**Kick-off: luffa-harvesting robot**

Greenhouse growers of ridged luffa can't find pickers in season. We will build them a battery-driven mobile robot with an arm that cuts the fruit and lays it in a crate. We make it to order for single growers, about 20 a year. Parts and shop work should stay below €45,000 a machine. A fault in season must be mended on site within a working day.

**Picking**
- Stalks are 6 to 10 mm thick, 0.9 to 1.7 m above the ground and up to 1.1 m from the middle of the arm's base, seen from above. Fruit weighs up to 0.5 kg.
- The tool flange follows ISO 9409-1-50-4-M6, so that growers can fit other tools. It carries 10 kg: the picking tool and 7 kg besides.
- The crate is the growers' own, 600 x 400 x 230 mm, with 200 N of fruit.

**The house**
- Aisles are 1.0 m wide up to 0.6 m above the ground, and 1.8 m wide above that. Nothing may travel higher than 1.8 m.
- Hoses up to 50 mm thick lie along the middle of the aisle.
- The soil is soft: mean ground pressure while driving is 20 kPa at most. The machine weighs 250 kg at most, empty.
- Aisles fall by up to 10°. It drives at 0.9 m/s, and stands and picks on that slope.
- It finds its heading to half a degree without markers laid in the house.
- It is humid, dusty and dripping: IP54.

**Use**
- 3.5 hours' work on a charge. Our chargers and spares are 48 V.
- Emergency stops to IEC 60204-1 within reach on both sides, at least 0.6 m above the ground.
- Workers steady themselves on whatever sticks out sideways: allow 200 N.

# The design

**1. Loads that follow from the brief**

I design for 226 kg empty and 246 kg with fruit, or 2,413 N. I size the arm for 10 kg at full stretch, with the tool pointing down. The payload alone asks 10 x 9.81 x 1.3 = 128 N m of the shoulder. With the links' estimated weight this becomes 270 N m, and 126 N m at the elbow.

**2. Soft soil: tracks**

Four tyres with patches of 100 x 120 mm would press with 2,413 / 0.048 = 50 kPa. Two rubber tracks, 150 mm wide and carried over 558 mm, press with 14 kPa.

Skid turning sets the track's length. At a side friction of 0.6 and 10% rolling resistance, each sprocket needs about 50 N m; the gearmotor is rated at 55. A fifth wheel pair, 186 mm further forward, would steady the arm but ask 62 N m. I keep four pairs and accept that they end beneath the arm's foot.

The robot therefore drives only with its arm folded back over the crate. Battery and gearmotors lie far back as counterweight: about the front road wheel they give 20 x 9.81 x 0.446 + 15 x 9.81 x 0.718 = 193 N m.

**3. Narrow aisles: what stands where**

The crate lies crosswise at the tail and the cabinet at the nose, with the arm on its lid. Parked upright, the arm would stand 855 + 1,174 = 2,029 mm high, too high to travel. Folded, its elbow axis is at 1,461 mm and its conduit at about 1,550.

Heading comes from two satellite antennas 1,480 mm apart. An error of 10 mm across that base is 0.4°. Antennas within the cabinet's width would be about 600 mm apart and give 1.0°. The long beam rests on a second beam, which is tied to two cabinet posts. A 200 N push at its end bends it with 200 x 415 = 83 N m, or about 35 MPa at the screw seat.

**4. An arm that we can afford and mend**

I put a complete arm of this class at over half the cost aim, and a failed joint would go back to its maker. We build joints from bought strain-wave gears, frameless motors, brakes and encoders, in three sizes. A joint comes off by the rings of screws at its two ends, under silicone bands.

Links of 608 and 566 mm reach 1,174 mm. The farthest stalk, 1.1 m out and 1.7 m up, needs 1,015 mm with the tool level, so the elbow stays bent.

| Axis | Needs | Has, continuous |
|---|---|---|
| Base, on 10° | 270 x sin 10° = 47 N m, and acceleration | 280 N m |
| Shoulder | 270 N m | 280; motor 3.6 x 120 x 0.7 = 302, gear 281 |
| Elbow | 126 N m | 130; motor 134, gear 140 |
| Wrist 1 | 98 N x 0.34 m = 33 N m, load 0.2 m ahead of the flange, and the wrist's own weight | 31 N m, 55 peak |
| Wrist 2 | 98 N x 0.31 m = 31 N m, the same load | 31 N m, 55 peak |
| Wrist 3 | 98 N x 0.05 m = 5 N m | 31 N m |
| Each track | 50 N m turning, up to 55 with ballast | 55 N m, 140 peak |
| Each jaw | 96 N, estimated | 100 N |
| Camera head | 0.1 N m | 1.2 N m |

Crossed-roller bearings in the gears carry the tilting load. The shoulder's brake holds 5 x 120 = 600 N m. The upper tube, 104 x 3 mm in 6061, sees 12 MPa, and about three times that beside its pin holes. It is sized for stiffness.

**5. Carrying the arm through a sheet cabinet**

The foot's four bolts pass through the 12 mm lid straight into four of eight profile posts. The 1.5 mm steel wall carries none of the arm's weight; it closes and braces the box. Base and lid are aluminium plate, the hull 3 mm welded steel.

**6. Cutting and holding with one motion**

A gripper closes two forked fingers. One pair of prongs carries a hardened blade and its anvil; the other has 10 mm foam pads that meet as the blade meets the anvil. A 6 mm stalk squeezes each pad by 30%, a 10 mm stalk by 50%. The jaws open to 26 mm, which forgives an error of 8 mm either side of a 10 mm stalk. The fingers are handed, so each needs its own spare.

**7. Running gear**

Sprung arms carry the road wheels. A trailing arm's wheel pair carries about 300 N and reaches its stop at about 480 N. The sprocket has twelve cast pins to match the track's 55 mm pitch. At peak torque a pin end takes 795 N at 16 mm from the disc: 22 MPa. A jack bolt slides the idler's fork by 20 mm to tension the track.

**8. Power, leads and stopping**

A 48 V, 40 Ah battery feeds everything. Tracks and arm never run together, so a 100 A fuse suffices. The arm's harness runs through the hollow shafts. The tool's four leads run outside in one conduit, where they can be replaced. The conduit limits most joints to half a turn each way.

A stop cuts the gripper at once, ramps down arm and tracks, and after 0.5 s opens two contactors and drops the brakes.

**9. Making twenty a year**

- Joint housings and forearm bend: sand-cast A356, then bored. They need blended corners and machining stock at each seat.
- Joint caps: sintered PA12. At 40, 20 and 60 a year, three moulds wouldn't pay.
- Sprocket: sand-cast ductile iron with 1.5° draft.
- Hull, plates, tray, covers: laser-cut, bent where needed. The outlines cost nothing extra; bends need 2 to 5 mm inside radius. The cabinet wall's 30 mm corners are rolled.
- Rails, posts, beams: sawn 30 x 30 profile, whose slots take nuts anywhere.
- Wheels, spacers, shafts, flanges, foot: turned.
- Seals: cut from foam sheet.
- Tray slits, hull weld edges and sawn profile ends: deburred before coating or fitting, as they can cut hands.
- Bought: gears, motors, brakes, encoders, gearmotors, tracks, shock absorbers, gripper, cameras, controllers, battery, pendant.

**10. Assembly and service**

1. Weld and coat the hull; fit the gearmotors.
2. Build each side frame on its inner plate, lay the track round wheels and loose sprocket, slide all onto shaft and standoffs, and tension it.
3. Fit the hull's electrics, deck and rails. Lower the battery through the deck hatch and strap it down.
4. Bolt on the cabinet frame and its units, then shell, lid, pendant, door, tray and camera head.
5. Build the joints aside, and join them from the foot outward. Thread the harness; fit bands and caps.
6. Fit tool, conduit and crate.

Door, two hatches and joint caps give access without lifting the cabinet. To reach the battery, tray and risers come off first.

**11. Check against the brief**

- Flange, 10 kg: not shown yet with the load's centre within 0.1 m of the flange, 1.3 m of the shoulder and 0.69 m of the elbow. The elbow then has 3% in hand on estimated weights, so the links must be weighed and its torque measured. Missed with the wrist turned to put the load 0.81 m from the elbow: about 126 + 98 x 0.12 = 138 N m against 130, and at full stretch 282 against 280 at the shoulder. Missed further ahead, as with 7 kg in the tool's fingers: there the wrists pass their continuous rating. The tool is estimated at 3 to 3.5 kg; at 3.5, only 6.5 kg is left. To be weighed, and lightened to 3 kg at most. Larger wrist joints would overload the elbow, so I ask the buyer whether 10 kg within 0.1 m of the flange and 0.69 m of the elbow will do.
- Stalk positions: met at the far edge by link lengths; stalks close to the base and the conduit's freedom to be tested.
- Stalks and fruit: to be tested. The thinnest wet stalk should hold 6.4 N, and 0.5 kg in motion asks 6.2.
- Crate: fits with 3.5 mm round it. Its 200 N is in the 246 kg.
- Width: met. The pendant's knob is 446 mm from the middle, of 500; the antennas span 1,630, of 1,800.
- Travel height: met, about 1,550 mm of 1,800.
- Mass: 200 to 226 kg estimated, and up to 250 with ballast; to be weighed.
- Ground pressure: met, 14 kPa of 20, or 16 with 24 kg of ballast.
- Hoses: 78 mm under the hull and 64 with the springs closed. That leaves 14 mm for the tracks to sink in: to be tested.
- Speed: met, 1.1 m/s. Climbing 10° asks 35 N m a track, or 38 with 24 kg of ballast.
- Standing on 10°: estimated good to 14° with picking tool and fruit, to be tested. With the full 10 kg reaching downhill it is 8°: missed. It could fall on someone, so the tail needs ballast that takes this past 10° with a margin, to be worked out and tilt-tested. Up to 24 kg stays within the 250, but turning then asks 50 x 270 / 246 = 55 N m a track, the full rating, so turning must be tried on soil with the ballast in.
- Heading: to be tested under a roof.
- Charge: 1,920 Wh / 450 W = 4.3 h; the 450 W is to be tested. Worn to 80%, the battery gives 3.4 h: missed, so it must be larger or be changed sooner. Battery and socket are 48 V; whether our chargers suit LiFePO4 and the socket's 15 A is to be checked.
- Stops: the left one, at 625 mm, keeps only 625 - 10 - 14 = 601 mm with the arm forward and the tracks sunk in. The pendant's, on the right, is at 631 mm and sinks by up to about 10 mm as the arm reaches forward, which leaves 631 - 10 - 14 = 607 mm with the tracks sunk in. As the sinking is a guess, neither is sure to keep 600. Hung 30 mm lower, it would keep only 577. The pendant stands 3 mm off the wall, on the feet of its pins and two rubber buffers, to lift over the lid cleats' screws, whose heads are 2.2 mm high. Both heights are to be measured on soft soil, and the stops raised if either falls short. Off its pins, the pendant leaves the right side without a stop: a fixed one must be added there. The tray roofs a third one at the tail.
- 200 N push: met in the antenna beam itself, where 35 MPa, or three times that at the hole's edge, compares with a yield of 170; its fixing to the cabinet, the antenna masts and the pendant to be tested.
- IP54: missed at the camera case, whose vents are open slots; it must be closed, and shed its heat through its walls. The rest, and repair within a day: to be tested.
- Cost: not costed; parts and shop work must be priced against the €45,000 before release. Own joints, sintered caps, sawn profile and laser-cut plate serve it.

Other weak spots: the joints have software limits only, without hard stops, which must be added to protect harness and conduit. How far base and lid give under the stretched arm must be measured.

The model that follows doesn't have the ballast, a lighter tool, the fixed right-hand stop, a closed camera case or the joints' hard stops yet. All these, the costing and the buyer's answer hold up its release.

design.py (build123d, millimetres) builds the pieces and their assembly, and ends with product, the parts list, where each made piece names the folder of its shop programs. Its other words: bodies: what moves as one, the first standing still; joins: how the copies of a body hold; joints: a tree, each at 0 in the pose drawn; stops: copies that meet at the end of a range; loops: pins that close a linkage; couples: gears, screws, belts and cables; springs: their two ends; cables: drawn only; order: each copy with the way it comes from, and how far; show: about six seconds of the product at work; carries: the load of its use; yearly: how many are made in a year; spec: the ratings, loads, sizes and flows of such a product; drives: what moves each axis; tools: tool points with their payload. Part 1 of 6:

FILE: design.py
"""Tracked luffa-harvesting robot: skid-steer carrier, cabinet, six-axis arm, picking tool and crate."""
import math
from collections import namedtuple
from functools import cache

from build123d import *


class Sizes:
    """A set of named sizes."""

    def __init__(self, **sizes):
        self.__dict__.update(sizes)


# ---------------------------------------------------------------- arm
LID_TOP = 690
SHOULDER_HEIGHT, UPPER_ARM, FOREARM, FLANGE_REACH = 165, 608, 566, 113
BASE_YAW, UPPER_LEAN, FOREARM_DROP, TOOL_TURN = -13, -5, 23, 13
JOINT_GAP, BAND, EDGE, FIT = 2, 1.5, 0.5, 0.04  # gap between links, gap band, lead-in chamfer, play of a spigot
CAP_WALL, WEB, RING_WIDTH, FLANGE_WEB, BAND_UNDER = 2.5, 9, 7, 9, 1
BOARD, READER, WAVE_SPRING, CODE_RING, CODE_GAP, TUBE_BEARING = 1.6, 12, 0.8, 4, 0.5, 4
LINK_PIN, LINK_PIN_OUT, FACE_PIN = (5, 12), 4, (4, 10)  # dowels that clock a spigot in its mouth, and two faces that are screwed together
DIAMOND_LAND, DIAMOND_FLANK = 0.3, 25  # of a pin that clocks a piloted flange: the width of its two lands in diameters, and the angle of its relief
DIAMOND_HEAD, DIAMOND_STEP = 4.7, 1  # the height of its head
SPIGOT_RELIEF = 0.3  # a collar seats on its shoulder; its spigot ends so far short of the mouth's floor
SHIELD_LIP, SNAP_RING, SNAP_GROOVE, SNAP_COLLAR = WEB - RING_WIDTH, 1.2, 1.3, 1.2  # they locate the rotor's rear bearing
TUBE_FLAT, HUB_LIP = 0.4, 1.5  # the output code ring's hub is keyed on the cable tube, and stops on its end
ZERO_MARK = Sizes(d=2, deep=0.4, back=4, angle=90)  # a dimple on each side of a joint's gap; they line up where its encoder is set
CAP_GAP, CAP_SEAL, WEAR_RING, GAP_SEAL = 1.4, 2, 1, 1.5  # foam, squeezed by 30% under a cap and by 33% behind a wear ring
SHIELD_ANGLES, BRAKE_ANGLES = (0, 120, 240), (75, 195, 315)
MOTOR_LEAD, BRAKE_LEAD, ENCODER_LEAD = 180, 122, 238  # angles of the sockets under a board, all where the housing's rim is low
SHAFT_SOCKET, BRANCH_SOCKET, TOOL_SOCKET = 270, 120, 90  # the ways that the plugs on top of a board go in
BRANCH_BUS_SOCKET, SHAFT_BUS_SOCKET = 150, 300
# The harness has no jacket, so that it twists easily: two loose power cores, and a bus lead beside them. A plug has its pins a pitch apart and
# its axis so high over the board; it stands so long out of its socket, whose mouth lies reach from the way up past the motor
Harness = namedtuple("Harness", "core pitch high long reach")
MAIN_HARNESS, WRIST_HARNESS = Harness(3.8, 7.2, 4.25, 8, 21), Harness(2, 5, 2.6, 6, 13.5)  # silicone 4 mm2 on XT60, ETFE 1 mm2 on XT30
BUS_LEAD, BUS_PLUG, TOOL_LEAD, TOOL_PLUG = 2.5, Sizes(high=2.1, long=5), 3, Sizes(high=2.1, long=2)  # ETFE 4 x 0.14 mm2; 4 x 0.14 and 3 x 0.08 mm2; both on JST GH
CABLE_BEND, BOARD_GROMMET = 3.3, Sizes(grip=2.5, rim=1, tight=0.08)  # a cable's bend radius in diameters; the grommet in each board's hole

# The three joint sizes. z runs from the output (front) to the cap, x along the branch.
# climb: the x at which the harness leaves the branch's axis, and at which it passes the board. All inside sizes
LARGE = Sizes(
    name="Large", size=32, r=76, front=88, top=98, seam=66, slant=16, corner=14, bevel=0, lap=16, ring_screws=(12, 6, 20), rim=16,
    gear=138, gear_long=57, nose=113, nose_long=12, hub=86, hub_long=21, pitch=81, gear_screws=(12, 6, 55), gear_circle=125,
    out_screws=(8, 10, 25), out_circle=55, tube=(20, 1), tube_bearing=(25, 32, "6705"), seal=(26, 4), bore=25, shaft=35, flat=0.8, bearing=47, bearing_name="6807",
    stator=(115, 70, 36), room=142, shield_circle=128, shield_screw=(5, 16), brake=(86, 22), spacers=(40, 15), cap_circle=126,
    cap_angles=(30, 90, 150, 210, 270, 330), in_branch=MAIN_HARNESS, in_shaft=MAIN_HARNESS, climb=(86, 56), pegs=[(-53.3, 10.9)],
    lead=4.5, lead_circle=100, lead_hole=24, play=0.12, watts=900, motor_nm=3.6, ratio=120, brake_nm=5, rated=280, peak=330, speed=120,
    grams=Sizes(outer=1050, inner=720, spline=950, flex=150, wave=290, stator=1150, rotor=480, brake=480, disc=70))
MEDIUM = Sizes(
    name="Medium", size=25, r=60, front=74, top=84, seam=50, slant=15, corner=20, bevel=0, lap=14, ring_screws=(16, 5, 16), rim=13,
    gear=107, gear_long=46, nose=86, nose_long=10, hub=66, hub_long=17, pitch=63, gear_screws=(10, 5, 45), gear_circle=96,
    out_screws=(8, 8, 20), out_circle=42, tube=(17, 1), tube_bearing=(20, 27, "6704"), seal=(23, 3), bore=19.5, shaft=25, flat=0.8, bearing=37, bearing_name="6805",
    stator=(85, 50, 28), room=110, shield_circle=97, shield_screw=(4, 16), brake=(66, 17), spacers=(35, 12), cap_circle=96,
    cap_angles=(90, 210, 330), in_branch=MAIN_HARNESS, in_shaft=WRIST_HARNESS, climb=(69, 44), pegs=[],
    lead=4, lead_circle=78, lead_hole=19, play=0.08, watts=600, motor_nm=1.6, ratio=120, brake_nm=2.5, rated=130, peak=150, speed=180,
    grams=Sizes(outer=490, inner=330, spline=450, flex=90, wave=140, stator=520, rotor=200, brake=240, disc=35))
SMALL = Sizes(
    name="Small", size=17, r=46, front=62, top=74, seam=39, slant=18, corner=9, bevel=8, lap=12, ring_screws=(6, 4, 14), rim=11,
    gear=79, gear_long=37, nose=63, nose_long=9, hub=48, hub_long=14, pitch=43, gear_screws=(8, 4, 35), gear_circle=71,
    out_screws=(6, 5, 16), out_circle=32, tube=(15, 1), tube_bearing=(17, 23, "6703"), seal=(21, 3), bore=16, shaft=20, flat=0.5, bearing=32, bearing_name="6804",
    stator=(60, 36, 22), room=82, shield_circle=71, shield_screw=(3, 16), brake=(50, 17), spacers=(35, 6), cap_circle=65,
    cap_angles=(90, 210, 330), in_branch=WRIST_HARNESS, in_shaft=WRIST_HARNESS, climb=(51, 29), pegs=[],
    lead=4, lead_circle=58, lead_hole=13, play=0.06, watts=160, motor_nm=0.5, ratio=100, brake_nm=0.6, rated=31, peak=55, speed=180,
    grams=Sizes(outer=220, inner=150, spline=210, flex=40, wave=60, stator=220, rotor=70, brake=140, disc=20))
for j in (LARGE, MEDIUM, SMALL):
    j.spigot, j.neck = j.gear - 1, 2 * j.r - 2  # diameters of a link's mouth, inside and outside
    j.seat = j.neck - 2 * BAND
    j.z_out = 5 - j.front
    j.z_web = j.z_out + j.gear_long
    j.z_stator = j.z_web + WEB
    j.z_front_bearing = j.z_stator - RING_WIDTH + WAVE_SPRING
    j.z_shield = j.z_stator + j.stator[2] + 1
    j.z_rear_bearing = j.z_shield + SHIELD_LIP
    j.z_brake = j.z_shield + WEB
    j.z_reader = j.z_brake + j.brake[1]
    j.z_board = j.z_brake + j.spacers[0]
    j.z_post = j.z_board + BOARD + j.spacers[1]
    j.z_mouth = -j.front - JOINT_GAP
    j.pilot, j.shaft_end, j.rotor_seat = j.tube[0] + 8, j.shaft - 1, j.shaft + 3.5
    j.brake_circle, j.board_d = j.brake[0] - 7, j.room - 6
    j.z_motor_ring = j.z_reader + CODE_GAP
    j.z_output_ring = j.z_motor_ring + CODE_RING + CODE_GAP
    j.z_tube_bearing = j.z_output_ring + CODE_RING + CODE_GAP
    j.z_hub_end = j.z_tube_bearing + TUBE_BEARING + CODE_GAP
    j.z_tube, j.z_tube_end = j.z_out - FLANGE_WEB + 2, j.z_hub_end - HUB_LIP

Housing = namedtuple("Housing", "joint mouth length blend")  # its own size, its branch's size and length, the blend between them
BASE_HOUSING = Housing(LARGE, LARGE, 96, 4)
SHOULDER_HOUSING = Housing(LARGE, MEDIUM, 106, 12)
ELBOW_HOUSING = Housing(MEDIUM, MEDIUM, 80, 6)
WRIST_HOUSING = Housing(SMALL, SMALL, 62, 4)
FOOT_D, FOOT_PLATE, FOOT_CIRCLE = 196, 14, 170
FOOT_SEAL, FOOT_SEAL_SEAT = (130, 3), 2.4  # O-ring on the lid, squeezed by 20%
FOOT_OUTLET = Sizes(angle=165, face=98, width=46, z=(16, 56), hole=20, screws=16)  # the harness's side outlet, under its cover
FOOT_PIN, FOOT_PIN_OUT, FOOT_PIN_DEEP, FOOT_SLOT = (8, 16), 7, 9, 10  # the lid's two dowels: one enters a hole in the foot, the other a slot so long
OUTLET_SPOT = Sizes(d=6, face=74, stock=3, thread=7.5)  # spot faces for the cover's two threads, so far from the axis
FOOT_HEIGHT = SHOULDER_HEIGHT + LARGE.z_mouth
UPPER_TUBE, FORE_TUBE, TUBE_WALL = 104, 80, 3
COLLAR, TUBE_LAP, TUBE_PLAY, GLUE = 10, 30, 0.3, 0.1  # what shows of a collar; bonded length, play on raw tube and on machined seats
BEARING_FIT = 0.01  # interference of a ball bearing: k5 on the shaft, M7 in the bore
DOWEL_FIT = 0.02  # a dowel's hole is reamed so much under size where it stays
BEND_LEG, BEND_LENGTH, BEND_END = 72, 88, 100  # the forearm's cast bend
HEAD_END, LIGHT_RING, HEAD_BORE, HEAD_CIRCLE, FLANGE_BORE = -90, 4, 66, 78, 20  # the tool head on axis 6
HEAD_PORTS = (0, 180, 305)  # tool socket, spare socket, teach button
ISO_SPIGOT, ISO_RECESS, ISO_CIRCLE, ISO_HEIGHT = 63, 31.5, 50, 9  # ISO 9409-1-50-4-M6

# ---------------------------------------------------------------- tool: origin on the flange face, z up
ADAPTER, POST_D, POST_LENGTH = 10, 32, 116
POST_SCREWS, POST_DOWELS, TOOL_PIN = 9, 10, (6, 12)  # two M6 screws and two dowels at each end of the post
TOOL_PLATE, TOOL_PLATE_X, TOOL_PLATE_WIDTH = 8, (-78, 85), 56
PLATE_TOP = -ADAPTER - POST_LENGTH
PLATE_UNDER = PLATE_TOP - TOOL_PLATE
GRIPPER, GRIPPER_X, GRIPPER_SCREWS = (56, 30, 88), 54, 18
JAW_X, JAW_DROP, JAW_TRAVEL = 18, 16, (-9, 4)
FINGER, FINGER_WIDTH, FINGER_SPREAD, PRONG = 60, 18, 60, (24, 34)
INSERT = Sizes(bay=(14, 42), bay_deep=8, tang=(4, 44), tang_deep=13, tang_y=29.5, screw=(8, 9), play=0.1)  # from a prong's tip and inner face
BLADE, BLADE_BEVEL, BLADE_BITE = 1.5, 20, 0.5
GRIP_PAD, PAD_SHOE = 10, 2  # the thickness of a pad, whose face lies level with the blade's edge, and of its shoe
CASE_X, CASE_WIDTH, CASE_Z, CASE_SHEET, CASE_END, CASE_BACK = (-175, -93), 70, (-245, -8), 1.5, 8, 6
CASE_SIDE_SCREWS, CASE_TOP_SCREWS, CASE_MOUNT = (-29, -129, -229), (-148, -110), (-92, 16)
VENTS = Sizes(x=-148, z=-36, columns=11, rows=6, across=4.4, down=11.5, slot=(2.4, 7))
TOOL_BRACKET, TOOL_BRACKET_SCREW = 4, (-62, 16)
BLOCK_X, BLOCK_Y, BLOCK_HEIGHT, BLOCK_SCREWS, BLOCK_RELIEF = (-52, 24), (-17, 8), 50, (-42, -24), (14, 7)
TOOL_CLAMP, SENSOR_X = (-8, -159), -33
CABLE_TIE = Sizes(z=(-82, -73), width=2.5, thick=1, head=4.5, angle=-40)  # two hold the gripper's lead to the post
CONDUIT, CONDUIT_BORE, CONDUIT_PITCH, CONDUIT_GROOVE, PROTECTOR_D = 31, 25, 5, 2, 50
CONDUIT_LEADS, LEAD_SQUARE = (7, 6, 6, 5), 7.6  # to tool computer, depth camera, gripper and distance sensor; they lie at the corners of a square
HOLDER_D, HOLDER_WIDTH, HOLDER_FOOT, HOLDER_SCREWS, HOLDER_HEADS, HOLDER_PLAY, HOLDER_SEAM = 60, 28, 46, 23, 13, 4, (-6, 0.6)
LINER, FORE_SADDLE, UPPER_SADDLE = 2, 64, 66
FORE_HOLDERS, UPPER_HOLDER, UPPER_HOLDER_TURN = (128, 398), 250, 32
LID_CLAMP, LID_BRACKET, PENDANT_OUTLET = (-152, 80, 707), 3, (-177, -15)

# ---------------------------------------------------------------- carrier: sizes in the side view (x, z)
TRACK_Y, TRACK_WIDTH, TRACK_BAND, TREAD, TRACK_BARS = 285, 150, 8, 10, 37
# The cords lie in the band's middle. There the sprocket's pitch is pi x 210 / 12 = 55, and the path round the wheels is 41 x 55 = 2255 long
TRACK_LUGS, TRACK_PITCH, LUG = 41, 55, 16
LUG_ROOT, LUG_TIP = (26, 7, 34.5), (14, 11, 31)  # length, inner and outer face: the wheels guide the outer faces, and the inner ones lead the sprocket in
WHEEL_D, SMALL_WHEEL_D, WHEEL_FACES, WHEEL_RECESS = 100, 72, (36, 60), 49.5
WHEEL_Z = TREAD + TRACK_BAND + WHEEL_D / 2
WHEELS = [(-570 + 186 * k, WHEEL_Z) for k in range(4)]
IDLER, SMALL_WHEEL, ROLLERS = (100, 235), (58, 147), ((-601, 249), (-293, 249))
ROLLER_D, ROLLER_DISC, ROLLER_HUB = 72, 10, 30  # the disc runs on the band between the rows of lugs
SPROCKET, SPROCKET_D, SPROCKET_DISC, PINS, PIN_CIRCLE, PIN_D, PIN_ENDS, PIN_PHASE = (-730, 160), 202, 10, 12, 176, 18, (-36, 36), 10
DRAFT = 1.5  # of the sand castings
HUB_D, HUB_HEIGHT, HUB_SPIGOT, HUB_CIRCLE, HUB_COVER, DRIVE_SHAFT, KEY = 130, 20, 50, 90, 112, 25, 8
KEYWAY = DRIVE_SHAFT / 2 + 3.3  # DIN 6885, key 8 x 7
SHAFT_WASHER = 5  # its thickness: it spans the hub's bore, and clamps the hub against the shaft's shoulder
Arm = namedtuple("Arm", "pivot low top")  # pivot and the shock absorber's eyes, from the wheel's axle
TRAILING, LEADING = Arm((85, 70), (61, 34), (-9, 131)), Arm((-50, 65), (18, 59), (-70, 140))
ARMS, ARM_SWING = (TRAILING, TRAILING, TRAILING, LEADING), 9
SHOCK = math.dist(TRAILING.low, TRAILING.top)
PLATE, FRAME_GAP, SPACER_D = 4, 56, 14
BUSH, BUSH_FLANGE, ARM_PLAY = 16, (22, 1), 0.2  # polymer bush in each plate of a swing arm; its flange takes the side load
ARM_GAP = FRAME_GAP - 2 * (PLATE + BUSH_FLANGE[1] + ARM_PLAY)
FRAME_MOUNTS, FORK_SPACERS = ((-503, 181), (-301, 203), (-95, 166)), ((-40, 243), (-12, 243), (-6, 211))
FORK_PLATE, FORK_TRAVEL, FORK_COLLAR, FORK_BAR, FORK_BAR_D, JACK, JACK_SEAT = 5, 20, 22, (20, 243), (16, 10), (8, 80), 6  # the track's tensioner
FORK_GAP = FRAME_GAP - 2 * FORK_PLATE
AXLE_D, WHEEL_BEARING = 12, (24, 6, 26.5, 1.5)  # F6901: outside, width, flange and its thickness
BEARING_SEAT = WHEEL_BEARING[0] - BEARING_FIT
# The axle's nut is tightened to 30 N m, or 15 kN. Steel bushes and sleeve take that on the inner rings (260 MPa), and the wheels on wide faces (85 MPa at most)
WHEEL_BUSH = Sizes(nose=(15.6, 0.8), collar=(24, 2.2), spigot=(16, 8), bore=12.1, press=0.04)
WASHERS = {6: (12, 6.4, 1.6), 10: (20, 10.5, 2), 12: (24, 13, 2.5)}  # ISO 7089: outside, bore, thickness
SIDE_OUTLINE = [(-618, 250), (-606, 263), (-578, 249), (-517, 226), (-326, 228), (-304, 262), (-282, 262), (-261, 228), (-157, 231), (-107, 258),
                (20, 258), (40, 214), (32, 197), (-52, 192), (-58, 160), (-44, 136), (-54, 117), (-126, 121), (-161, 169), (-219, 170), (-270, 158),
                (-288, 121), (-310, 121), (-338, 164), (-437, 166), (-474, 121), (-496, 121), (-586, 178), (-596, 198)]
SIDE_WINDOWS = [[(-561, 195), (-547, 195), (-547, 202), (-561, 202)], [(-543, 183), (-528, 169), (-528, 183)], [(-528, 204), (-499, 201), (-499, 210)],
                [(-466, 205), (-457, 193), (-427, 193), (-428, 209)], [(-319, 165), (-313, 156), (-292, 156), (-281, 166)], [(-281, 196), (-266, 196), (-277, 214)],
                [(-262, 211), (-255, 198), (-244, 198), (-241, 212)], [(-193, 199), (-174, 199), (-174, 212), (-193, 212)],
                [(-159, 208), (-154, 198), (-146, 201), (-142, 214)], [(-126, 209), (-113, 195), (-97, 193), (-104, 221)]]
SIDE_SLOTS = [(-374, 195, 30, 90), (-340, 195, 30, 90), (-255, 180, 22, 0), (-219, 182, 20, 0), (-192, 186, 11, 90), (-174, 186, 11, 90),
              (-133, 182, 22, 30), (-126, 166, 15, 45), (-483, 193, 8, 30), (-451, 178, 7, 0), (-419, 178, 10, 0), (-307, 178, 6, 0), (-286, 181, 8, 30)]
HULL_WIDTH, HULL_FLOOR, HULL_TOP, HULL_SHEET, HULL_BEND, HULL_FLANGE = 400, 80, 296, 3, 4, 28
HULL_TAIL = [(-785, HULL_FLOOR), (-817, 130), (-817, 220), (-653, HULL_TOP - HULL_SHEET - 0.5)]
HULL_NOSE = [(80, HULL_FLOOR), (147, 180), (147, HULL_TOP)]
DECK, DECK_X, DECK_SCREWS, DECK_SCREW_Y = 4, (-658, 150), [-628 + 188 * k for k in range(5)], 185
MOTOR_D, MOTOR_FLANGE, MOTOR_CIRCLE = 110, 142, 128
DOUBLER, DOUBLER_SIZE = 8, (60, 140)  # welded inside the hull behind each standoff and gearmotor
BATTERY, BATTERY_X, STRAP_SCREW, STRAP_WIDTH, BATTERY_PAD = (340, 200, 200), -458, 115, 110, (6, 4)  # the pad as cut and as fitted
STRAP_SHEET, STRAP_PITCH, OPENING_CORNER = 2, 40, 8
HATCH = Sizes(x=-434, size=(404, 252), cover=(428, 287), sheet=3, seal=(6, 3), screws=[(x, y) for x in (-180, -60, 60, 180) for y in (-137, 137)])  # over battery and fuses
BATTERY_STOP, DRAIN, DRAIN_HOLE = (30, 160, 5), (-150, 0), 12  # a bar welded at each end of the battery; the drain under the cables' way down
NOSE_HATCH = Sizes(at=(20, 240), size=(288, 70), cover=(326, 108), sheet=3, seal=(6, 4.5), screws=[(y, z) for y in (-150, -50, 50, 150) for z in (-46, 46)])  # before the bulkhead
BULKHEAD_X, BULKHEAD_Z, BULKHEAD_SHEET = 20, (180, 288), 3  # welded across the hull; it carries track driver and contactors
CHARGE_SOCKET = (-170, 208)  # in the hull's nose
ISOLATOR = Sizes(at=(-170, 258), d=48, deep=50, neck=8, spindle=8, pin=(4, 19), studs=12, stud=(8, 20), handle=(44, 14, 13))  # above it
PROFILE, RAIL_X, RAIL_Y, RAIL_SCREWS = 30, (-610, 150), 160, (-560, -260, 90)  # 30 x 30 profile with 8 mm slots
SLOT_DEPTH = 9
RAIL_TOP = HULL_TOP + DECK + PROFILE
TAIL_STOP, PANEL_HOLE, SWITCH_DEPTH, STOP_DEPTH = (-740, -80), 22, 36, 24
DECK_GROMMET, GROMMET_HOLE = (-150, 0), 40

# ---------------------------------------------------------------- tray, crate, cabinet and what it carries
CRATE, CRATE_X, CRATE_RIB, RIM_SLOT, RIM_SLOT_Y = (396, 596, 230), -562, 15, (7, 20), 226
TRAY, TRAY_Z, TRAY_SHEET, TRAY_WALL, TRAY_LIP = (412, 612), 415, 2.5, 42, (16, 28)
RISERS, RISER_LENGTH, RISER_SHEET, RISER_FOOT, RISER_TOP = (-570, -420), 380, 3, 20, 125
CABINET_X, CABINET_WIDTH, CABINET_CORNER, CABINET_SHEET, CABINET_BASE, LID = (-218, 172), 750, 30, 1.5, 10, 12
CABINET_MID, CABINET_LENGTH = sum(CABINET_X) / 2, CABINET_X[1] - CABINET_X[0]
CABINET_FLOOR = RAIL_TOP + CABINET_BASE
LID_SEAL, LID_GAP, EDGE_STRIP = (6, 3), 2, 15  # foam on the wall's top edge, as cut; the posts leave it the gap, which squeezes it by 33%
CABINET_HEIGHT = LID_TOP - LID - CABINET_FLOOR
WALL_HEIGHT = CABINET_HEIGHT - LID_GAP
CORNER_POSTS = [(x, y) for x in (-105, 95) for y in (-295, 295)]
CABINET_BOLTS = [(x, y) for x in (-185, 125) for y in (-RAIL_Y, RAIL_Y)]
CLEAT, CLEAT_WIDTH, CLEAT_HEIGHT, CLEAT_RISE, CLEAT_RELIEF, FRONT_CLEAT = 25, 20, 30, 24, (5, 3.5), 110
CLEATS = [((CABINET_X[0], y), (1, 0)) for y in (-290, -90, 90, 290)] + [((x, s * CABINET_WIDTH / 2), (0, -s)) for x in (-140, FRONT_CLEAT) for s in (-1, 1)]
CLEATS += [((CABINET_X[1], y), (-1, 0)) for y in (-325, 325)]  # under the nose frame's legs
BEAM_LENGTH, LOW_BEAM_LENGTH, BEAM_SPACER, BEAM_SCREWS, BEAM_TIES, ANTENNA_Y = 1590, 830, 6, (-300, 0, 300), (-380, 380), 740
BEAM_X, BEAM_Z = CABINET_X[0] - BEAM_SPACER - PROFILE / 2, LID_TOP - PROFILE / 2
NOSE_X, NOSE_LEG, NOSE_LEG_Y, NOSE_SCREWS = CABINET_X[1] + BEAM_SPACER + PROFILE / 2, 260, 330, (440, 620)
NOSE_BEAM = 2 * NOSE_LEG_Y + PROFILE
NOSE_SEAT = 15  # the head of each leg's screw passes the slot's lips and bears on the beam's core
SHELF, SHELF_END, SHELF_WIDTH, SHELF_SCREWS = 5, 430, 150, 50
HEAD_X, TILT_Z, YOKE_WIDTH, CRADLE, HEAD_SHEET = 372, 768, 116, (66, 130, 712, 808), 2
SERVO, SERVO_HORN, HORN_SCREWS, HORN_DISC = (50, 36, 30), 4, 7, 56
PENDANT, PENDANT_AT, PENDANT_SCREWS = (290, 220, 42), (30, 545), 80
PENDANT_STRAP, PENDANT_SEAM, SEAM = Sizes(ends=(-55, 85), rise=24, thick=4, z=(6, 26)), 30, 1  # the hand strap; where the shells meet; a seam's groove
PENDANT_HANG, PENDANT_LIFT = 60, 16  # it hangs by two keyholes
PENDANT_GAP, PENDANT_BUFFER = 3, (16, 150)  # it clears the heads of the lid cleats' screws; the buffers' diameter, and how far they lie below the pins
FAN_AT, FAN_SCREWS = (-10, 560), 41.25  # 92 mm fan
FILTER, AIR_INLET, RESET_BUTTON = (108, 12), (-190, -30), (-250, 638)  # louvred filters on the fan and in the door; the button is above the door
RELEASE_BUTTON, SIDE_STOP = (250, 638), (75, 625)  # above the door; on the left wall, opposite the pendant's stop and over the 600 mm of IEC 60204-1
LID_CLEATS = [((x, s * CABINET_WIDTH / 2), (0, -s)) for x in (-108, FRONT_CLEAT) for s in (-1, 1)]
LID_CLEATS += [((CABINET_X[1], y), (-1, 0)) for y in (-290, 0, 290)]  # behind the nose frame's beam
DOOR = Sizes(z=478, size=(548, 220), cover=(604, 274), sheet=3, seal=(9, 6.4),
             screws=[(y, z) for y in (-219, -73, 73, 219) for z in (-128, 128)] + [(-292, 0), (292, 0)])  # in the cabinet's nose
WALL_TIE, WALL_TIE_WIDTH = 4, 40  # from the low beam's outer screws to two posts
Unit = namedtuple("Unit", "what size at finish grams")  # boxed electrics with two lugs
CONTACTOR = "DC contactor 48 V 100 A, 24 V coil, with mirror contact"
BULKHEAD_UNITS = {
    "Track driver": Unit("two-channel brushless motor driver 48 V 2 x 40 A with brake outputs, soft start and safe torque off", (100, 160, 45), (0, -25), "aluminium", 900),
    "Second contactor": Unit(CONTACTOR, (44, 44, 58), (24, 115), "black plastic", 200),
    "Contactor": Unit(CONTACTOR, (44, 44, 58), (-24, 115), "black plastic", 200)}
HULL_UNITS = {
    "Main fuse": Unit("fuse holder with 100 A fuse, 58 V", (40, 70, 35), (-254, 62), "black plastic", 150),
    "Fuse box": Unit("sealed three-way fuse box 58 V with slow 40 A, 15 A and 15 A fuses and a 150 A minus bar", (40, 90, 40), (-254, -52), "black plastic", 260)}
CABINET_UNITS = {
    "Arm controller": Unit("DC robot controller 48 V 1500 W, output 30 A and 60 A for 3 s, with a separate 24 V logic input, soft start, fieldbus master and braking resistor", (280, 160, 200), (-25, 178), "dark grey paint", 6500),
    "Vision computer": Unit("fanless vision computer 24 V 90 W with Ethernet switch", (180, 130, 75), (-80, -200), "black paint", 2400),
    "Satellite receiver": Unit("dual-antenna RTK receiver with inertial sensor and radio, 12 V 5 W", (70, 100, 40), (62, -200), "aluminium", 400),
    "Converter": Unit("DC-DC converter 48 V to 24 V 15 A and 12 V 5 A, fused outputs", (60, 130, 50), (125, 0), "aluminium", 700),
    "Safety relay": Unit("two-channel safety relay 24 V with monitored reset, feedback loop, and three instant and two delayed force-guided contacts of 6 A", (70, 50, 100), (40, -322), "yellow plastic", 450),
    "Terminal block": Unit("covered terminal block, ten ways, 24 V 10 A", (60, 36, 40), (-40, -322), "light grey plastic", 90)}
UNIT_LUG = 9


# ================================================================ modelling helpers
X, Y, Z = Vector(1, 0, 0), Vector(0, 1, 0), Vector(0, 0, 1)
PITCH = {2: 0.4, 3: 0.5, 4: 0.7, 5: 0.8, 6: 1, 8: 1.25, 10: 1.5, 12: 1.75}
CLEAR = {3: 3.4, 4: 4.5, 5: 5.5, 6: 6.6, 8: 9, 10: 11}
SOCKET_HEAD = {3: (5.5, 2.5), 4: (7, 3), 5: (8.5, 4), 6: (10, 5), 8: (13, 6), 10: (16, 8)}  # ISO 4762: head, key
BUTTON_HEAD = {3: (5.7, 1.65, 2), 4: (7.6, 2.2, 2.5), 5: (9.5, 2.75, 3), 6: (10.5, 3.3, 4), 8: (14, 4.4, 5)}  # ISO 7380: head, height, key
HEXAGON_HEAD = {8: (13, 5.3)}  # ISO 4017: across flats, height
LOCK_NUT = {5: (8, 4.7, 6.2), 10: (16, 8.4, 11.4)}  # ISO 7040: across flats, hexagon, height
CLINCH_HOLE, STANDOFF_HOLE, STANDOFF, STUD = 6.4, 7.1, 6, 15  # self-clinching M5 fasteners
SUNK, SUNK_BELOW = 2.24, 0.4  # ISO 10642: head over thread; how far it sits below a round face
Hole = namedtuple("Hole", "at along d depth kind thread sink", defaults=("plain", 0, 0))


def polar(r, angle, z=0):
    return Vector(r * math.cos(math.radians(angle)), r * math.sin(math.radians(angle)), z)


def circle(d, count, z=0, start=None):
    """Evenly spaced points, half a step off the x axis unless told otherwise."""
    return [polar(d / 2, (180 / count if start is None else start) + 360 * k / count, z) for k in range(count)]


def frame(origin=(0, 0, 0), z=Z, x=None):
    z = Vector(z).normalized()
    return Plane(origin=origin, z_dir=z, x_dir=x if x is not None else (Y if abs(z.X) > 0.9 else X).cross(z).cross(z) * -1).location


def point(place, *xyz):
    return (place * Location(Vector(*xyz))).position


def way(place, direction):
    return point(place, Vector(direction)) - place.position


def plain(at, along, d, depth, kind="plain", sink=0):
    """kind: plain (through), blind, flat (a counterbore) or reamed."""
    return Hole(Vector(at), Vector(along), d, depth, kind, 0, sink)


def tapped(at, along, m, depth, through=False):
    return Hole(Vector(at), Vector(along), m, depth if through else depth + 3 * PITCH[m], "tapped through" if through else "tapped", depth, 0)


def drill(holes):
    """Cuts the holes from the part in hand."""
    tools = []
    for h in holes:
        r, tip = h.d / 2, math.tan(math.radians(31))
        mouth = [(0, -2), (h.sink / 2 + 2, -2), (r, h.sink / 2 - r)] if h.sink else [(0, -0.2), (r, -0.2)]
        if h.kind == "tapped":
            core = r - PITCH[h.d] / 2
            end = [(r, h.thread), (core, h.thread), (core, h.depth), (0, h.depth + core * tip)]
        elif h.kind == "reamed":
            end = [(r, h.depth + 0.4), (r - 0.1, h.depth + 0.4), (r - 0.1, h.depth + 1), (0, h.depth + 1 + (r - 0.1) * tip)]
        else:
            end = [(r, h.depth), (0, h.depth + r * tip * (h.kind == "blind"))]
        tools.append(frame(h.at, h.along) * Solid.revolve(profile([*mouth, *end]), 360, Axis.Z))
    add(tools, mode=Mode.SUBTRACT)


def profile(points):
    """A face in the XZ plane from (radius, z) points."""
    return Face(Wire.make_polygon([(r, 0, z) for r, z in points]))


def steps(start, *lengths):
    """(diameter, z) points of a stepped contour from (diameter, end) pairs."""
    points = []
    for d, end in lengths:
        points += [(d, start), (d, end)]
        start = end
    return points


def contour(outside, inside=None, edge=EDGE):
    """The half section of a round piece, with its square outside corners chamfered."""
    inside = inside or [(0, outside[0][1]), (0, outside[-1][1])]
    loop = [Vector(d / 2, z) for d, z in [*outside, *inside[::-1]]]
    loop = [p for p, q in zip(loop, loop[1:] + loop[:1]) if (p - q).length > 1e-6]
    out = []
    for a, b, c in zip(loop[-1:] + loop, loop, loop[1:] + loop[:1]):
        u, v = b - a, c - b
        if edge and b.X > 0 and u.normalized().cross(v.normalized()).Z > 0.999 and min(u.length, v.length) > 1.9 * edge:
            out += [b - u.normalized() * edge, b + v.normalized() * edge]
        else:
            out.append(b)
    return [(round(p.X, 4), round(p.Y, 4)) for p in out]


def done(builder, holes=(), section=None):
    """The finished solid, with the hole table and half section that its programs are written from."""
    part = builder.part
    part.holes, part.section = list(holes), section
    return part


def turned(outside, inside=None, holes=(), edge=EDGE):
    section = contour(outside, inside, edge)
    with BuildPart() as piece:
        revolve(profile(section), Axis.Z)
        if holes:
            drill(holes)
    return done(piece, holes, section)


def ring(outside, inside, z0, z1, holes=(), edge=EDGE):
    return turned(steps(z0, (outside, z1)), inside and steps(z0, (inside, z1)), holes, edge)


def rod(at, along, d, length, mode=Mode.ADD):
    add(Solid.make_cylinder(d / 2, length, Plane(frame(at, along))), mode=mode)


def block(x, y, z, mode=Mode.ADD):
    """A box between two values on each axis; a single number is a width about zero."""
    x, y, z = ((-v / 2, v / 2) if isinstance(v, (int, float)) else sorted(v) for v in (x, y, z))
    add(Solid.make_box(x[1] - x[0], y[1] - y[0], z[1] - z[0], Plane((x[0], y[0], z[0]))), mode=mode)


def strip(points, t, r):
    """The section of bent sheet: its face on the right of the path runs through the points; r is the inside radius."""
    p = [Vector(*q) for q in points]
    d = [(b - a).normalized() for a, b in zip(p, p[1:])]
    sides = []
    for off in (0, t):
        last, edges = p[0] + Z.cross(d[0]) * off, []
        for corner, u, v in zip(p[1:], d, d[1:]):
            turn = math.copysign(1, u.cross(v).Z)
            outer = r + t if turn > 0 else r
            centre = corner - u * outer * math.tan(math.radians(u.get_angle(v)) / 2) + Z.cross(u) * outer * turn
            a, m, b = (centre - Z.cross(w.normalized()) * (outer * turn - off) for w in (u, u + v, v))
            edges += [Edge.make_line(last, a), Edge.make_three_point_arc(a, m, b)]
            last = b
        sides.append([*edges, Edge.make_line(last, p[-1] + Z.cross(d[-1]) * off)])
    ends = [Edge.make_line(q, q + Z.cross(u) * t) for q, u in ((p[0], d[0]), (p[-1], d[-1]))]
    return Face(Wire([*sides[0], *sides[1], *ends]))


def bent(plane, points, t, r, width):
    """Adds bent sheet whose section lies in the plane, half its width to each side."""
    extrude(plane * strip(points, t, r), amount=width / 2, dir=plane.z_dir, both=True)


def wrap(circles):
    """The face inside a taut band round ((x, y), radius) circles, listed anticlockwise."""
    normals = []
    for (a, ra), (b, rb) in zip(circles, circles[1:] + circles[:1]):
        normals.append(math.degrees(math.atan2(b[1] - a[1], b[0] - a[0]) - math.acos((ra - rb) / math.dist(a, b))))
    edges = []
    for k, (c, r) in enumerate(circles):
        start, (nxt, rn) = normals[k - 1], circles[(k + 1) % len(circles)]
        sweep_angle = (normals[k] - start) % 360
        edges.append(Edge.make_three_point_arc(*(Vector(*c) + polar(r, start + sweep_angle * f) for f in (0, 0.5, 1))))
        edges.append(Edge.make_line(Vector(*c) + polar(r, normals[k]), Vector(*nxt) + polar(rn, normals[k])))
    return Face(Wire(edges))


def shifted(a, b):
    return a[0] + b[0], a[1] + b[1]


# ================================================================ standard parts
@cache
def make_screw(standard, m, length):
    tip = [(0, -length), (0.4 * m, -length), (m / 2, 0.1 * m - length)]
    with BuildPart() as screw:
        if standard == "ISO4762":
            (head, key), top = SOCKET_HEAD[m], m
            revolve(profile([*tip, (m / 2, 0), (head / 2, 0), (head / 2, 0.9 * m), (0.45 * head, m), (0, m)]), Axis.Z)
        elif standard == "ISO4026":
            key, top = 0.45 * m, 0
            revolve(profile([*tip, (m / 2, 0), (0, 0)]), Axis.Z)
        elif standard == "ISO7380":
            head, top, key = BUTTON_HEAD[m]
            with BuildSketch(Plane.XZ):
                with BuildLine():
                    Polyline((0.7 * key, top), (0, top), *tip, (m / 2, 0), (head / 2, 0), (head / 2, 0.15 * top))
                    RadiusArc((head / 2, 0.15 * top), (0.7 * key, top), -0.65 * head)
                make_face()
            revolve(axis=Axis.Z)
        else:
            key, top = BUTTON_HEAD[m][2], 0
            revolve(profile([*tip, (m / 2, (1 - SUNK) * m / 2), (SUNK * m / 2, 0), (0, 0)]), Axis.Z)
        with BuildSketch(Plane.XY.offset(top)):
            RegularPolygon(key / 2, 6, major_radius=False)
        extrude(amount=-0.4 * m, mode=Mode.SUBTRACT)
    return screw.part


def make_hexagon_bolt(m, length):
    """ISO 4017."""
    flats, high = HEXAGON_HEAD[m]
    with BuildPart() as bolt:
        with BuildSketch():
            RegularPolygon(flats / 2, 6, major_radius=False)
        extrude(amount=high)
        revolve(profile([(0, -length), (0.42 * m, -length), (m / 2, 0.08 * m - length), (m / 2, 0), (0, 0)]), Axis.Z)
    return bolt.part


def make_tapping_screw(d, length):
    """Pan head, for plastics."""
    with BuildPart() as screw:
        revolve(profile([(0, -length), (0.3, -length), (d / 2, 0.8 * d - length), (d / 2, 0), (0.95 * d, 0), (0.95 * d, 1.4), (0.62 * d, 2.4), (0, 2.4)]), Axis.Z)
        for long, wide in ((3, 0.7), (0.7, 3)):
            block(long, wide, (1, 2.4), Mode.SUBTRACT)
    return screw.part


def make_cover_screw(d):
    """The head of a small screw on a bought unit's cover."""
    with BuildPart() as head:
        add(ring(d, 0, 0, 0.8, edge=0.3))
        with BuildSketch(Plane.XY.offset(0.3)):
            RegularPolygon(d / 4, 6)
        extrude(amount=1, mode=Mode.SUBTRACT)
    return head.part


def make_lock_nut(m):
    """ISO 7040."""
    flats, body, high = LOCK_NUT[m]
    with BuildPart() as nut:
        with BuildSketch():
            RegularPolygon(flats / 2, 6, major_radius=False)
        extrude(amount=body)
        rod((0, 0, body), Z, flats * 15 / 16, high - body)
        rod((0, 0, 0), Z, m, high, Mode.SUBTRACT)
    return nut.part


def make_washer(m):
    outside, bore, thick = WASHERS[m]
    return ring(outside, bore, 0, thick, edge=0)


def make_diamond_pin(d, length):
    """Round shank below the shoulder at z = 0. The head bears on two lands across y only: it clocks a flange, and leaves the centring to its pilot."""
    head, land, slope = d - FIT, DIAMOND_LAND * d, math.tan(math.radians(DIAMOND_FLANK))
    tip = (math.sqrt(head ** 2 - land ** 2) + land / slope) / 2
    with BuildPart() as pin:
        add(turned(steps(DIAMOND_HEAD - length, (d - DIAMOND_STEP, 0), (head, DIAMOND_HEAD)), edge=0))
        ends = pin.edges().filter_by(GeomType.CIRCLE).sort_by(Axis.Z)
        chamfer([ends[0], ends[-1]], d / 10)
        with BuildSketch():
            Circle(d)
            Polygon((tip * slope, 0), (0, tip), (-tip * slope, 0), (0, -tip), align=None, mode=Mode.SUBTRACT)
        extrude(amount=DIAMOND_HEAD, mode=Mode.SUBTRACT)
    return pin.part


def make_clinch_nut():
    """M5; its body lies on z = 0."""
    return turned(steps(-0.9, (CLINCH_HOLE, 0), (8.7, 2)), steps(-0.9, (5, 2)), edge=0)


def make_o_ring(bore, cord):
    with BuildPart() as o_ring:
        Torus((bore + cord) / 2, cord / 2)
    return o_ring.part


def make_frame_seal(long, wide, width, thick):
    """Foam round a rectangular opening, as cut."""
    with BuildPart() as seal:
        with BuildSketch():
            RectangleRounded(long + 2 * width, wide + 2 * width, OPENING_CORNER + width)
            RectangleRounded(long, wide, OPENING_CORNER, mode=Mode.SUBTRACT)
        extrude(amount=thick)
    return done(seal)


def make_cover(long, wide, thick, screws):
    with BuildPart() as cover:
        with BuildSketch():
            RectangleRounded(long, wide, OPENING_CORNER)
            with Locations(screws):
                Circle(CLEAR[5] / 2, mode=Mode.SUBTRACT)
        extrude(amount=thick)
    return done(cover)


def race(bore, outside):
    """The diameter at which a ball bearing's two rings are told apart."""
    return round(bore + (outside - bore) * 0.32, 1)


def ball_row(bore, outside, width, play):
    """The contour between the two rings: the row of balls is drawn as a rib of the outer ring in the inner raceway"""
    d, half = race(bore, outside), width / 7 - play / 2
    return steps(0, (d + 4 * play, width / 2 - half), (d - 0.8 + play, width / 2 + half), (d + 4 * play, width))


def make_inner_ring(bore, outside, width):
    return turned(ball_row(bore, outside, width, 0), steps(0, (bore, width)), edge=0.3)


def make_outer_ring(bore, outside, width):
    return turned(steps(0, (outside, width)), ball_row(bore, outside, width, 0.1), edge=0.3)


def make_hex_spacer(length):
    """M3, male below and female above."""
    with BuildPart() as spacer:
        with BuildSketch():
            RegularPolygon(2.5, 6, major_radius=False)
        extrude(amount=length)
        rod((0, 0, 0), -Z, 3, 5)
        rod((0, 0, length), -Z, 3, min(7, length - 0.5), Mode.SUBTRACT)
    return spacer.part


def make_slot_nut():
    """M6 nut for an 8 mm slot; z = 0 is the profile's face."""
    with BuildPart() as nut:
        with BuildSketch(Plane.YZ):
            Polygon((3.9, -0.4), (-3.9, -0.4), (-3.9, -2.2), (-7.5, -2.2), (-7.5, -4.8), (-5.5, -7), (5.5, -7), (7.5, -4.8), (7.5, -2.2), (3.9, -2.2), align=None)
        extrude(amount=8, both=True)
        rod((0, 0, 0), -Z, 6, 7, Mode.SUBTRACT)
    return nut.part


def make_grommet(hole, grip, bores):
    """Rubber grommet through a wall from z = 0 to grip; it is open, or grips a cable in each (x, y, d) of bores."""
    with BuildPart() as body:
        add(turned(steps(-2, (hole + 4, 0), (hole, grip), (hole + 4, grip + 2))))
        for x, y, d in bores or [(0, 0, hole - 3)]:
            rod((x, y, -2), Z, d, grip + 4, Mode.SUBTRACT)
    return body.part


def make_drain_valve():
    """Its barb snaps through the floor from below; the lips that close its mouth are left off"""
    outside = [*steps(-2, (DRAIN_HOLE + 6, 0), (DRAIN_HOLE, HULL_SHEET)), (DRAIN_HOLE + 1.2, HULL_SHEET), (DRAIN_HOLE - 1, HULL_SHEET + 1.5)]
    return turned(outside, steps(-2, (5, HULL_SHEET + 1.5)), edge=0)


# ================================================================ arm: housings, links and caps
def mouth_holes(j, place):
    """The ring of countersunk screws under a gap band. place: the mouth's face, z pointing out of it."""
    count, m, _ = j.ring_screws
    spots = circle(j.seat, count, -j.lap / 2)
    return [plain(point(place, p), way(place, Vector(-p.X, -p.Y).normalized()), CLEAR[m], (j.seat - j.spigot) / 2 + 1, sink=SUNK * m + 2 * SUNK_BELOW) for p in spots]


def spigot_holes(j, z, depth):
    """The threads that take that ring of screws, and the seat of the pin that runs into the mouth's slot."""
    count, m, _ = j.ring_screws
    pin = plain(((j.spigot - j.play) / 2, 0, z), -X, LINK_PIN[0] - DOWEL_FIT, depth, "reamed")
    return [tapped(p, Vector(-p.X, -p.Y).normalized(), m, depth, through=True) for p in circle(j.spigot - j.play, count, z)] + [pin]


def zero_mark(place, r, z, turn=0):
    angle = ZERO_MARK.angle + turn
    return plain(point(place, polar(r, angle, z)), way(place, polar(-1, angle)), ZERO_MARK.d, ZERO_MARK.deep, "blind")


def mouth_mark(j, place):
    return zero_mark(place, j.neck / 2, -j.lap - ZERO_MARK.back)


def slot_depth(j):
    return (j.lap + LINK_PIN[0] + 1) / 2


def mouth_slot(j, place):
    """Cuts the slot for the spigot's pin into a mouth's lip, under the gap band"""
    width = LINK_PIN[0] + FIT
    add(place * Solid.make_box(j.r, width, slot_depth(j), Plane((0, -width / 2, -slot_depth(j)))), mode=Mode.SUBTRACT)


def with_mouth(j, z, outside, inside, holes):
    """A turned link that ends in a mouth at z."""
    place, section = Pos(0, 0, z), contour(outside, inside)
    holes = holes + mouth_holes(j, place) + [mouth_mark(j, place)]
    with BuildPart() as link:
        revolve(profile(section), Axis.Z)
        mouth_slot(j, place)
        drill(holes)
    return done(link, holes, section)


def machine_mouth(j, place):
    """Bores the seat for the next spigot, with its lead-in, and turns down the seat of the gap band."""
    r = j.spigot / 2
    bore = profile([(0, -j.lap), (r, -j.lap), (r, -EDGE), (r + EDGE, 0), (r + EDGE, 1), (0, 1)])
    band_seat = profile([(j.seat / 2, -j.lap), (j.r + 6, -j.lap), (j.r + 6, 1), (j.seat / 2, 1)])
    add([place * Solid.revolve(f, 360, Axis.Z) for f in (bore, band_seat)], mode=Mode.SUBTRACT)
    mouth_slot(j, place)


def seam_plane(j, lift=0):
    """The slanted face between housing and cap; it rises toward the branch."""
    return Plane(origin=(0, 0, j.seam + lift), x_dir=(math.cos(math.radians(j.slant)), 0, math.sin(math.radians(j.slant))), z_dir=(-math.sin(math.radians(j.slant)), 0, math.cos(math.radians(j.slant))))


def branch_mouth(h):
    return frame((h.length, 0, 0), X, Z)


@cache
def housing_body(h):
    """Barrel and branch with their blend, long at all three ends."""
    j = h.joint
    with BuildPart() as body:
        add(Solid.make_cylinder(j.r, j.front + j.top + 20, Plane((0, 0, -j.front - 10), x_dir=-X, z_dir=Z)))
        add(Solid.make_cylinder(h.mouth.neck / 2, h.length + 10, Plane((0, 0, 0), x_dir=Z, z_dir=X)))
        fillet([e for e in body.edges() if e.geom_type not in (GeomType.LINE, GeomType.CIRCLE)], h.blend)
    return body.part


def branch_room(h, length):
    """The cored room in the branch; behind the motor it opens into the barrel, as the harness's way"""
    j = h.joint
    with BuildPart() as room:
        rod((0, 0, 0), X, h.mouth.spigot - 6, length)
        rod((0, 0, j.z_shield + 2), -Z, j.room + 4, 2 * j.front, Mode.SUBTRACT)
    return room.part


def housing_bores(j):
    """From the front: gear seat, the wave spring's lip, sliding bearing seat, stator seat, room for brake and board"""
    return [(j.gear, j.z_web), (j.bearing - 4, j.z_stator - RING_WIDTH), (j.bearing + BEARING_FIT, j.z_stator), (j.stator[0] + GLUE, j.z_shield), (j.room, j.top + 10)]

@cache
def make_housing(h):
    j = h.joint
    count, m, length = j.gear_screws
    gear_holes = [tapped(p, Z, m, length - j.gear_long + j.nose_long + 2) for p in circle(j.gear_circle, count, j.z_web)]
    shield_holes = [tapped(polar(j.shield_circle / 2, a, j.z_shield), -Z, j.shield_screw[0], j.shield_screw[1] - WEB + 2) for a in SHIELD_ANGLES]
    holes = gear_holes + shield_holes + mouth_holes(h.mouth, branch_mouth(h))
    holes.append(zero_mark(Location(), j.r, ZERO_MARK.back - j.front, 180 if h is ELBOW_HOUSING else 0))
    if h in (BASE_HOUSING, WRIST_HOUSING):
        holes.append(mouth_mark(h.mouth, branch_mouth(h)))
    bores = steps(-j.front, *housing_bores(j))
    lead_ins = [(j.gear, -j.front, 1), (j.bearing + BEARING_FIT, j.z_stator, -1), (j.stator[0] + GLUE, j.z_shield, -1)]
    with BuildPart() as housing:
        add(housing_body(h))
        split(bisect_by=seam_plane(j), keep=Keep.BOTTOM)
        split(bisect_by=Plane.XY.offset(-j.front), keep=Keep.TOP)
        split(bisect_by=Plane.YZ.offset(h.length), keep=Keep.BOTTOM)
        revolve(profile([(0, -j.front), *((d / 2, z) for d, z in bores), (0, j.top + 10)]).rotate(Axis.Z, 180), Axis.Z, mode=Mode.SUBTRACT)
        for d, z, inward in lead_ins:
            revolve(profile([(0, z), (d / 2 + EDGE, z), (d / 2 - EDGE, z + 2 * EDGE * inward), (0, z + 2 * EDGE * inward)]).rotate(Axis.Z, 180), Axis.Z, mode=Mode.SUBTRACT)
        add(branch_room(h, h.length), mode=Mode.SUBTRACT)
        machine_mouth(h.mouth, branch_mouth(h))
        drill(holes)
    return done(housing, holes)


def cap_body(j, inset):
    r, top, corner = j.r - inset, j.top - inset, j.corner - inset
    crown = 0 if j.bevel else 3
    with BuildPart() as body:
        with BuildSketch(Plane.XZ) as half:
            with BuildLine():
                Polyline((0, top), (0, -inset), (r, -inset), (r, top - crown))
                if crown:
                    TangentArc((0, top), (r, top - crown), tangent=(1, 0))
                else:
                    Line((0, top), (r, top))
            make_face()
            fillet(half.vertices().group_by(Axis.X)[-1].sort_by(Axis.Y)[-1], corner)
        revolve(axis=Axis.Z)
        if j.bevel:
            split(bisect_by=Plane(origin=(j.r / 4, 0, top), z_dir=(j.bevel, 0, j.r * 3 / 4)), keep=Keep.BOTTOM)
    return body.part


@cache
def make_cap(j):
    posts = [polar(j.cap_circle / 2, a, j.z_post) for a in j.cap_angles]
    lip = j.room - 0.6
    with BuildPart() as rim:  # the lip that centres the cap in the housing
        add(ring(lip, lip - 3.4, 0, j.top, edge=0))
        split(bisect_by=seam_plane(j, -2.5), keep=Keep.TOP)
        with BuildPart() as shelf:
            add(ring(2 * j.r - 2, lip - 2, 0, j.top, edge=0))
            split(bisect_by=seam_plane(j).offset(CAP_GAP), keep=Keep.TOP)
        split(bisect_by=seam_plane(j, 4), keep=Keep.BOTTOM)
    with BuildPart() as cap:
        add(cap_body(j, 0))
        with BuildPart(mode=Mode.SUBTRACT) as room:
            add(cap_body(j, CAP_WALL))
            for p in posts:
                rod(p, Z, 9, j.top, Mode.SUBTRACT)
        split(bisect_by=seam_plane(j).offset(CAP_GAP), keep=Keep.TOP)
        add(rim.part & cap_body(j, 0.5))
        drill([plain(p, Z, CLEAR[3], 4) for p in posts])
        drill([plain(p + Z * 3, Z, 6.2, j.top, "flat") for p in posts])
    return done(cap)


def oval(a, b):
    """Four arcs that follow an ellipse of these half axes."""
    chord = math.hypot(a, b)
    end, side = (chord ** 2 - (a - b) * chord) / (2 * a), (chord ** 2 + (a - b) * chord) / (2 * b)
    x, y, _ = X * (a - end) + Vector(a - end, side - b).normalized() * end
    marks = [(x, -y), (a, 0), (x, y), (0, b), (-x, y), (-a, 0), (-x, -y), (0, -b), (x, -y)]
    return Face(Wire([Edge.make_three_point_arc(*marks[k:k + 3]) for k in (0, 2, 4, 6)]))


def make_cap_seal(j):
    """Foam ring on the slanted seam, as cut"""
    outside, inside = (oval(r / math.cos(math.radians(j.slant)), r) for r in (j.r - 1.5, j.room / 2 + 0.3))
    with BuildPart() as seal:
        extrude(outside - inside, amount=CAP_SEAL, dir=Z)
    return done(seal)


BEND_MOUTH = frame((0, 0, BEND_LEG), Z, X)


def bend_body(inset, past):
    """The forearm's bend: a ball that tapers toward the tube, and the leg that meets axis 3. inset gives its core."""
    r, end = MEDIUM.neck / 2 - inset, BEND_END / 2 - inset * 1.4
    with BuildPart() as body:
        with BuildSketch(Plane.XY):
            with BuildLine():
                CenterArc((0, 0), r - 1, 90, 90)
                Spline((0, r - 1), (BEND_LENGTH - 18, end), tangents=((1, 0), (1, 0)))
                Polyline((BEND_LENGTH - 18, end), (BEND_LENGTH + past, end), (BEND_LENGTH + past, 0), (1 - r, 0))
            make_face()
        revolve(axis=Axis.X)
        revolve(profile([(0, 0), (r - 4, 0), (r, BEND_LEG - MEDIUM.lap - 8), (r, BEND_LEG + past), (0, BEND_LEG + past)]).rotate(Axis.Z, 180), Axis.Z)
    return body.part


BEND_WALL = 9


def make_forearm_bend():
    cross_pin = plain((BEND_LENGTH - TUBE_LAP / 2, 0, -BEND_END / 2), Z, LINK_PIN[0] - DOWEL_FIT, (BEND_END - FORE_TUBE) / 2 + 0.5, "reamed")
    holes = mouth_holes(MEDIUM, BEND_MOUTH) + [mouth_mark(MEDIUM, BEND_MOUTH), cross_pin]
    r = (FORE_TUBE + TUBE_PLAY) / 2
    socket = profile([(0, -TUBE_LAP), (r, -TUBE_LAP), (r, -EDGE), (r + EDGE, 0), (0, 0)])
    with BuildPart() as bend:
        add(bend_body(0, 0))
        add(bend_body(BEND_WALL, 2), mode=Mode.SUBTRACT)
        machine_mouth(MEDIUM, BEND_MOUTH)
        add(frame((BEND_LENGTH, 0, 0), X) * Solid.revolve(socket, 360, Axis.Z), mode=Mode.SUBTRACT)
        drill(holes)
    return done(bend, holes)


FOOT_BOLTS, FOOT_DOWELS = circle(FOOT_CIRCLE, 4), circle(FOOT_CIRCLE, 2, start=0)
OUTLET = Rot(0, 0, FOOT_OUTLET.angle)
OUTLET_Z = FOOT_HEIGHT - LARGE.lap - 16
OUTLET_SCREWS = [Vector(FOOT_OUTLET.face - 5, s * FOOT_OUTLET.screws, OUTLET_Z) for s in (-1, 1)]


def foot_outside():
    j, top = LARGE, FOOT_HEIGHT
    return [(FOOT_D, 0), (FOOT_D, FOOT_PLATE - 4), (FOOT_D - 8, FOOT_PLATE), (j.neck + 8, top - j.lap - 22), (j.neck, top - j.lap - 10), (j.neck, top - j.lap), *steps(top - j.lap, (j.seat, top))]


def make_foot():
    j, top = LARGE, FOOT_HEIGHT
    skin, inward = j.neck / 2 + 6, way(OUTLET, -X)
    holes = [plain(p + Z * 44, -Z, 15, 44 - FOOT_PLATE + 2, "flat") for p in FOOT_BOLTS] + [plain(p + Z * (FOOT_PLATE - 2), -Z, CLEAR[8], FOOT_PLATE - 2) for p in FOOT_BOLTS]
    holes += [plain(FOOT_DOWELS[0], Z, FOOT_PIN[0], FOOT_PIN_DEEP, "reamed"), plain(point(OUTLET, skin + 1, 0, OUTLET_Z), inward, FOOT_OUTLET.hole, 21)]
    holes += [tapped(point(OUTLET, OUTLET_SPOT.face, p.Y, p.Z), inward, 4, OUTLET_SPOT.thread) for p in OUTLET_SCREWS]
    body = with_mouth(j, top, foot_outside(), steps(0, (FOOT_SEAL[0] + 2 * FOOT_SEAL[1], FOOT_SEAL_SEAT), (j.spigot - 10, top - j.lap), (j.spigot, top)), holes)
    with BuildPart() as foot:
        add(body)
        with BuildSketch():
            with Locations(FOOT_DOWELS[1]):
                SlotOverall(FOOT_SLOT, FOOT_PIN[0] + FIT)
        extrude(amount=FOOT_PIN_DEEP, mode=Mode.SUBTRACT)
        for p in OUTLET_SCREWS:
            rod(point(OUTLET, OUTLET_SPOT.face, p.Y, p.Z), -inward, OUTLET_SPOT.d, OUTLET_SPOT.stock, Mode.SUBTRACT)
    return done(foot, body.holes, body.section)


def make_outlet_cover():
    with BuildPart() as cover:
        block((LARGE.spigot / 2 - 4, FOOT_OUTLET.face), FOOT_OUTLET.width, FOOT_OUTLET.z)
        fillet(cover.edges(), 3)
        revolve(profile(contour(foot_outside())), Axis.Z, mode=Mode.SUBTRACT)
        rod((0, 0, OUTLET_Z), X, FOOT_OUTLET.hole, FOOT_OUTLET.face - 3, Mode.SUBTRACT)
        drill([plain(p, -X, CLEAR[4], 24) for p in OUTLET_SCREWS])
        for p in OUTLET_SCREWS:
            rod(p, X, 7.6, 6, Mode.SUBTRACT)
    return done(cover)


def make_collar(j, tube, side):
    """Spigot into a housing's branch at z < 0; the tube is bonded over its other end, and pinned to it on that side of x."""
    inner, bore, tip = tube - 2 * TUBE_WALL - TUBE_PLAY, tube - 2 * TUBE_WALL - 8, SPIGOT_RELIEF - j.lap
    outside = [*steps(tip, (j.spigot - j.play, 0), (j.seat, JOINT_GAP)), (j.neck, JOINT_GAP), (j.neck, JOINT_GAP + 2), (tube + 2, COLLAR), *steps(COLLAR, (inner, COLLAR + TUBE_LAP))]
    small = min(bore, j.spigot - 2 * j.rim)
    cross_pin = plain((side * inner / 2, 0, COLLAR + TUBE_LAP / 2), -X * side, LINK_PIN[0] - DOWEL_FIT, (inner - bore) / 2 + 0.5, "reamed")
    return turned(outside, steps(tip, (small, 2), (bore, COLLAR + TUBE_LAP)), spigot_holes(j, -j.lap / 2, (j.spigot - small) / 2 + 0.5) + [cross_pin])


def make_tube(d, wall, length):
    return ring(d, d - 2 * wall, 0, length, edge=0)


def tube_pins(d, length):
    """Two holes in line, reamed in one jig: their pins hold the axes at a link's two ends parallel"""
    return [plain((d / 2, 0, z), -X, LINK_PIN[0], TUBE_WALL + 0.5, "reamed") for z in (TUBE_LAP / 2, length - TUBE_LAP / 2)]


def make_link_tube(d, length):
    return ring(d, d - 2 * TUBE_WALL, 0, length, tube_pins(d, length), edge=0)


UPPER_TUBE_START = SHOULDER_HOUSING.length + COLLAR
UPPER_TUBE_LENGTH = UPPER_ARM - UPPER_TUBE_START - ELBOW_HOUSING.length - COLLAR
FORE_TUBE_START = BEND_LENGTH - TUBE_LAP
FORE_TUBE_LENGTH = FOREARM - FORE_TUBE_START - WRIST_HOUSING.length - COLLAR


def make_gap_band(j):
    """Lies captive between two links, over the ring of screws; made about 1% under size, so that it stays taut. z = 0 is the mouth's face."""
    return ring(j.neck - BAND_UNDER, j.seat - BAND_UNDER, -j.lap, JOINT_GAP - 0.4, edge=0)


def make_gap_ring(j, thick):
    """The PTFE wear ring between two links, and the foam ring that presses it on"""
    return ring(j.seat - 0.6, j.spigot + 0.6, 0, thick, edge=0)


# ================================================================ arm: inside a joint, mostly in the housing's frame
def flange_pin(j):
    """Where the diamond pin between reducer and output flange crosses their faces."""
    return Vector(j.hub / 2 - 5, 0, j.z_out)


def make_output_flange(j):
    count, m, _ = j.out_screws
    tip, floor, end = j.z_mouth - j.lap, j.z_out - FLANGE_WEB, j.z_out + j.hub_long - 1
    (tube, wall), pin = j.tube, plain(flange_pin(j) - Z * FLANGE_WEB, Z, FACE_PIN[0] - DIAMOND_STEP - DOWEL_FIT, FLANGE_WEB, "reamed")
    holes = [plain(p, Z, CLEAR[m], FLANGE_WEB) for p in circle(j.out_circle, count, floor)] + spigot_holes(j, j.z_mouth - j.lap / 2, j.rim + 0.5) + [pin]
    outside = steps(tip, (j.spigot - j.play, j.z_out - 2), (j.hub, j.z_out), (j.pilot - FIT, end))
    return turned(outside, steps(tip, (j.spigot - 2 * j.rim, floor), (tube - 2 * wall, j.z_tube), (tube - DOWEL_FIT, end)), holes, 0.4)


def cable_tube_length(j):
    return j.z_tube_end - j.z_tube


def make_cable_tube(j):
    """Ground outside: it is pressed into the output flange and runs in the lip seal. The flat at its rear end keys the output code ring."""
    d, wall = j.tube
    length = cable_tube_length(j)
    section = contour([(d - 0.6, 0), (d, 0.8), (d, length - 0.8), (d - 0.6, length)], steps(0, (d - 2 * wall, length)), 0)
    with BuildPart() as tube:
        revolve(profile(section), Axis.Z)
        block((d / 2 - TUBE_FLAT, d), d, (tube_flat_start(j), length), Mode.SUBTRACT)
    return done(tube, section=section)
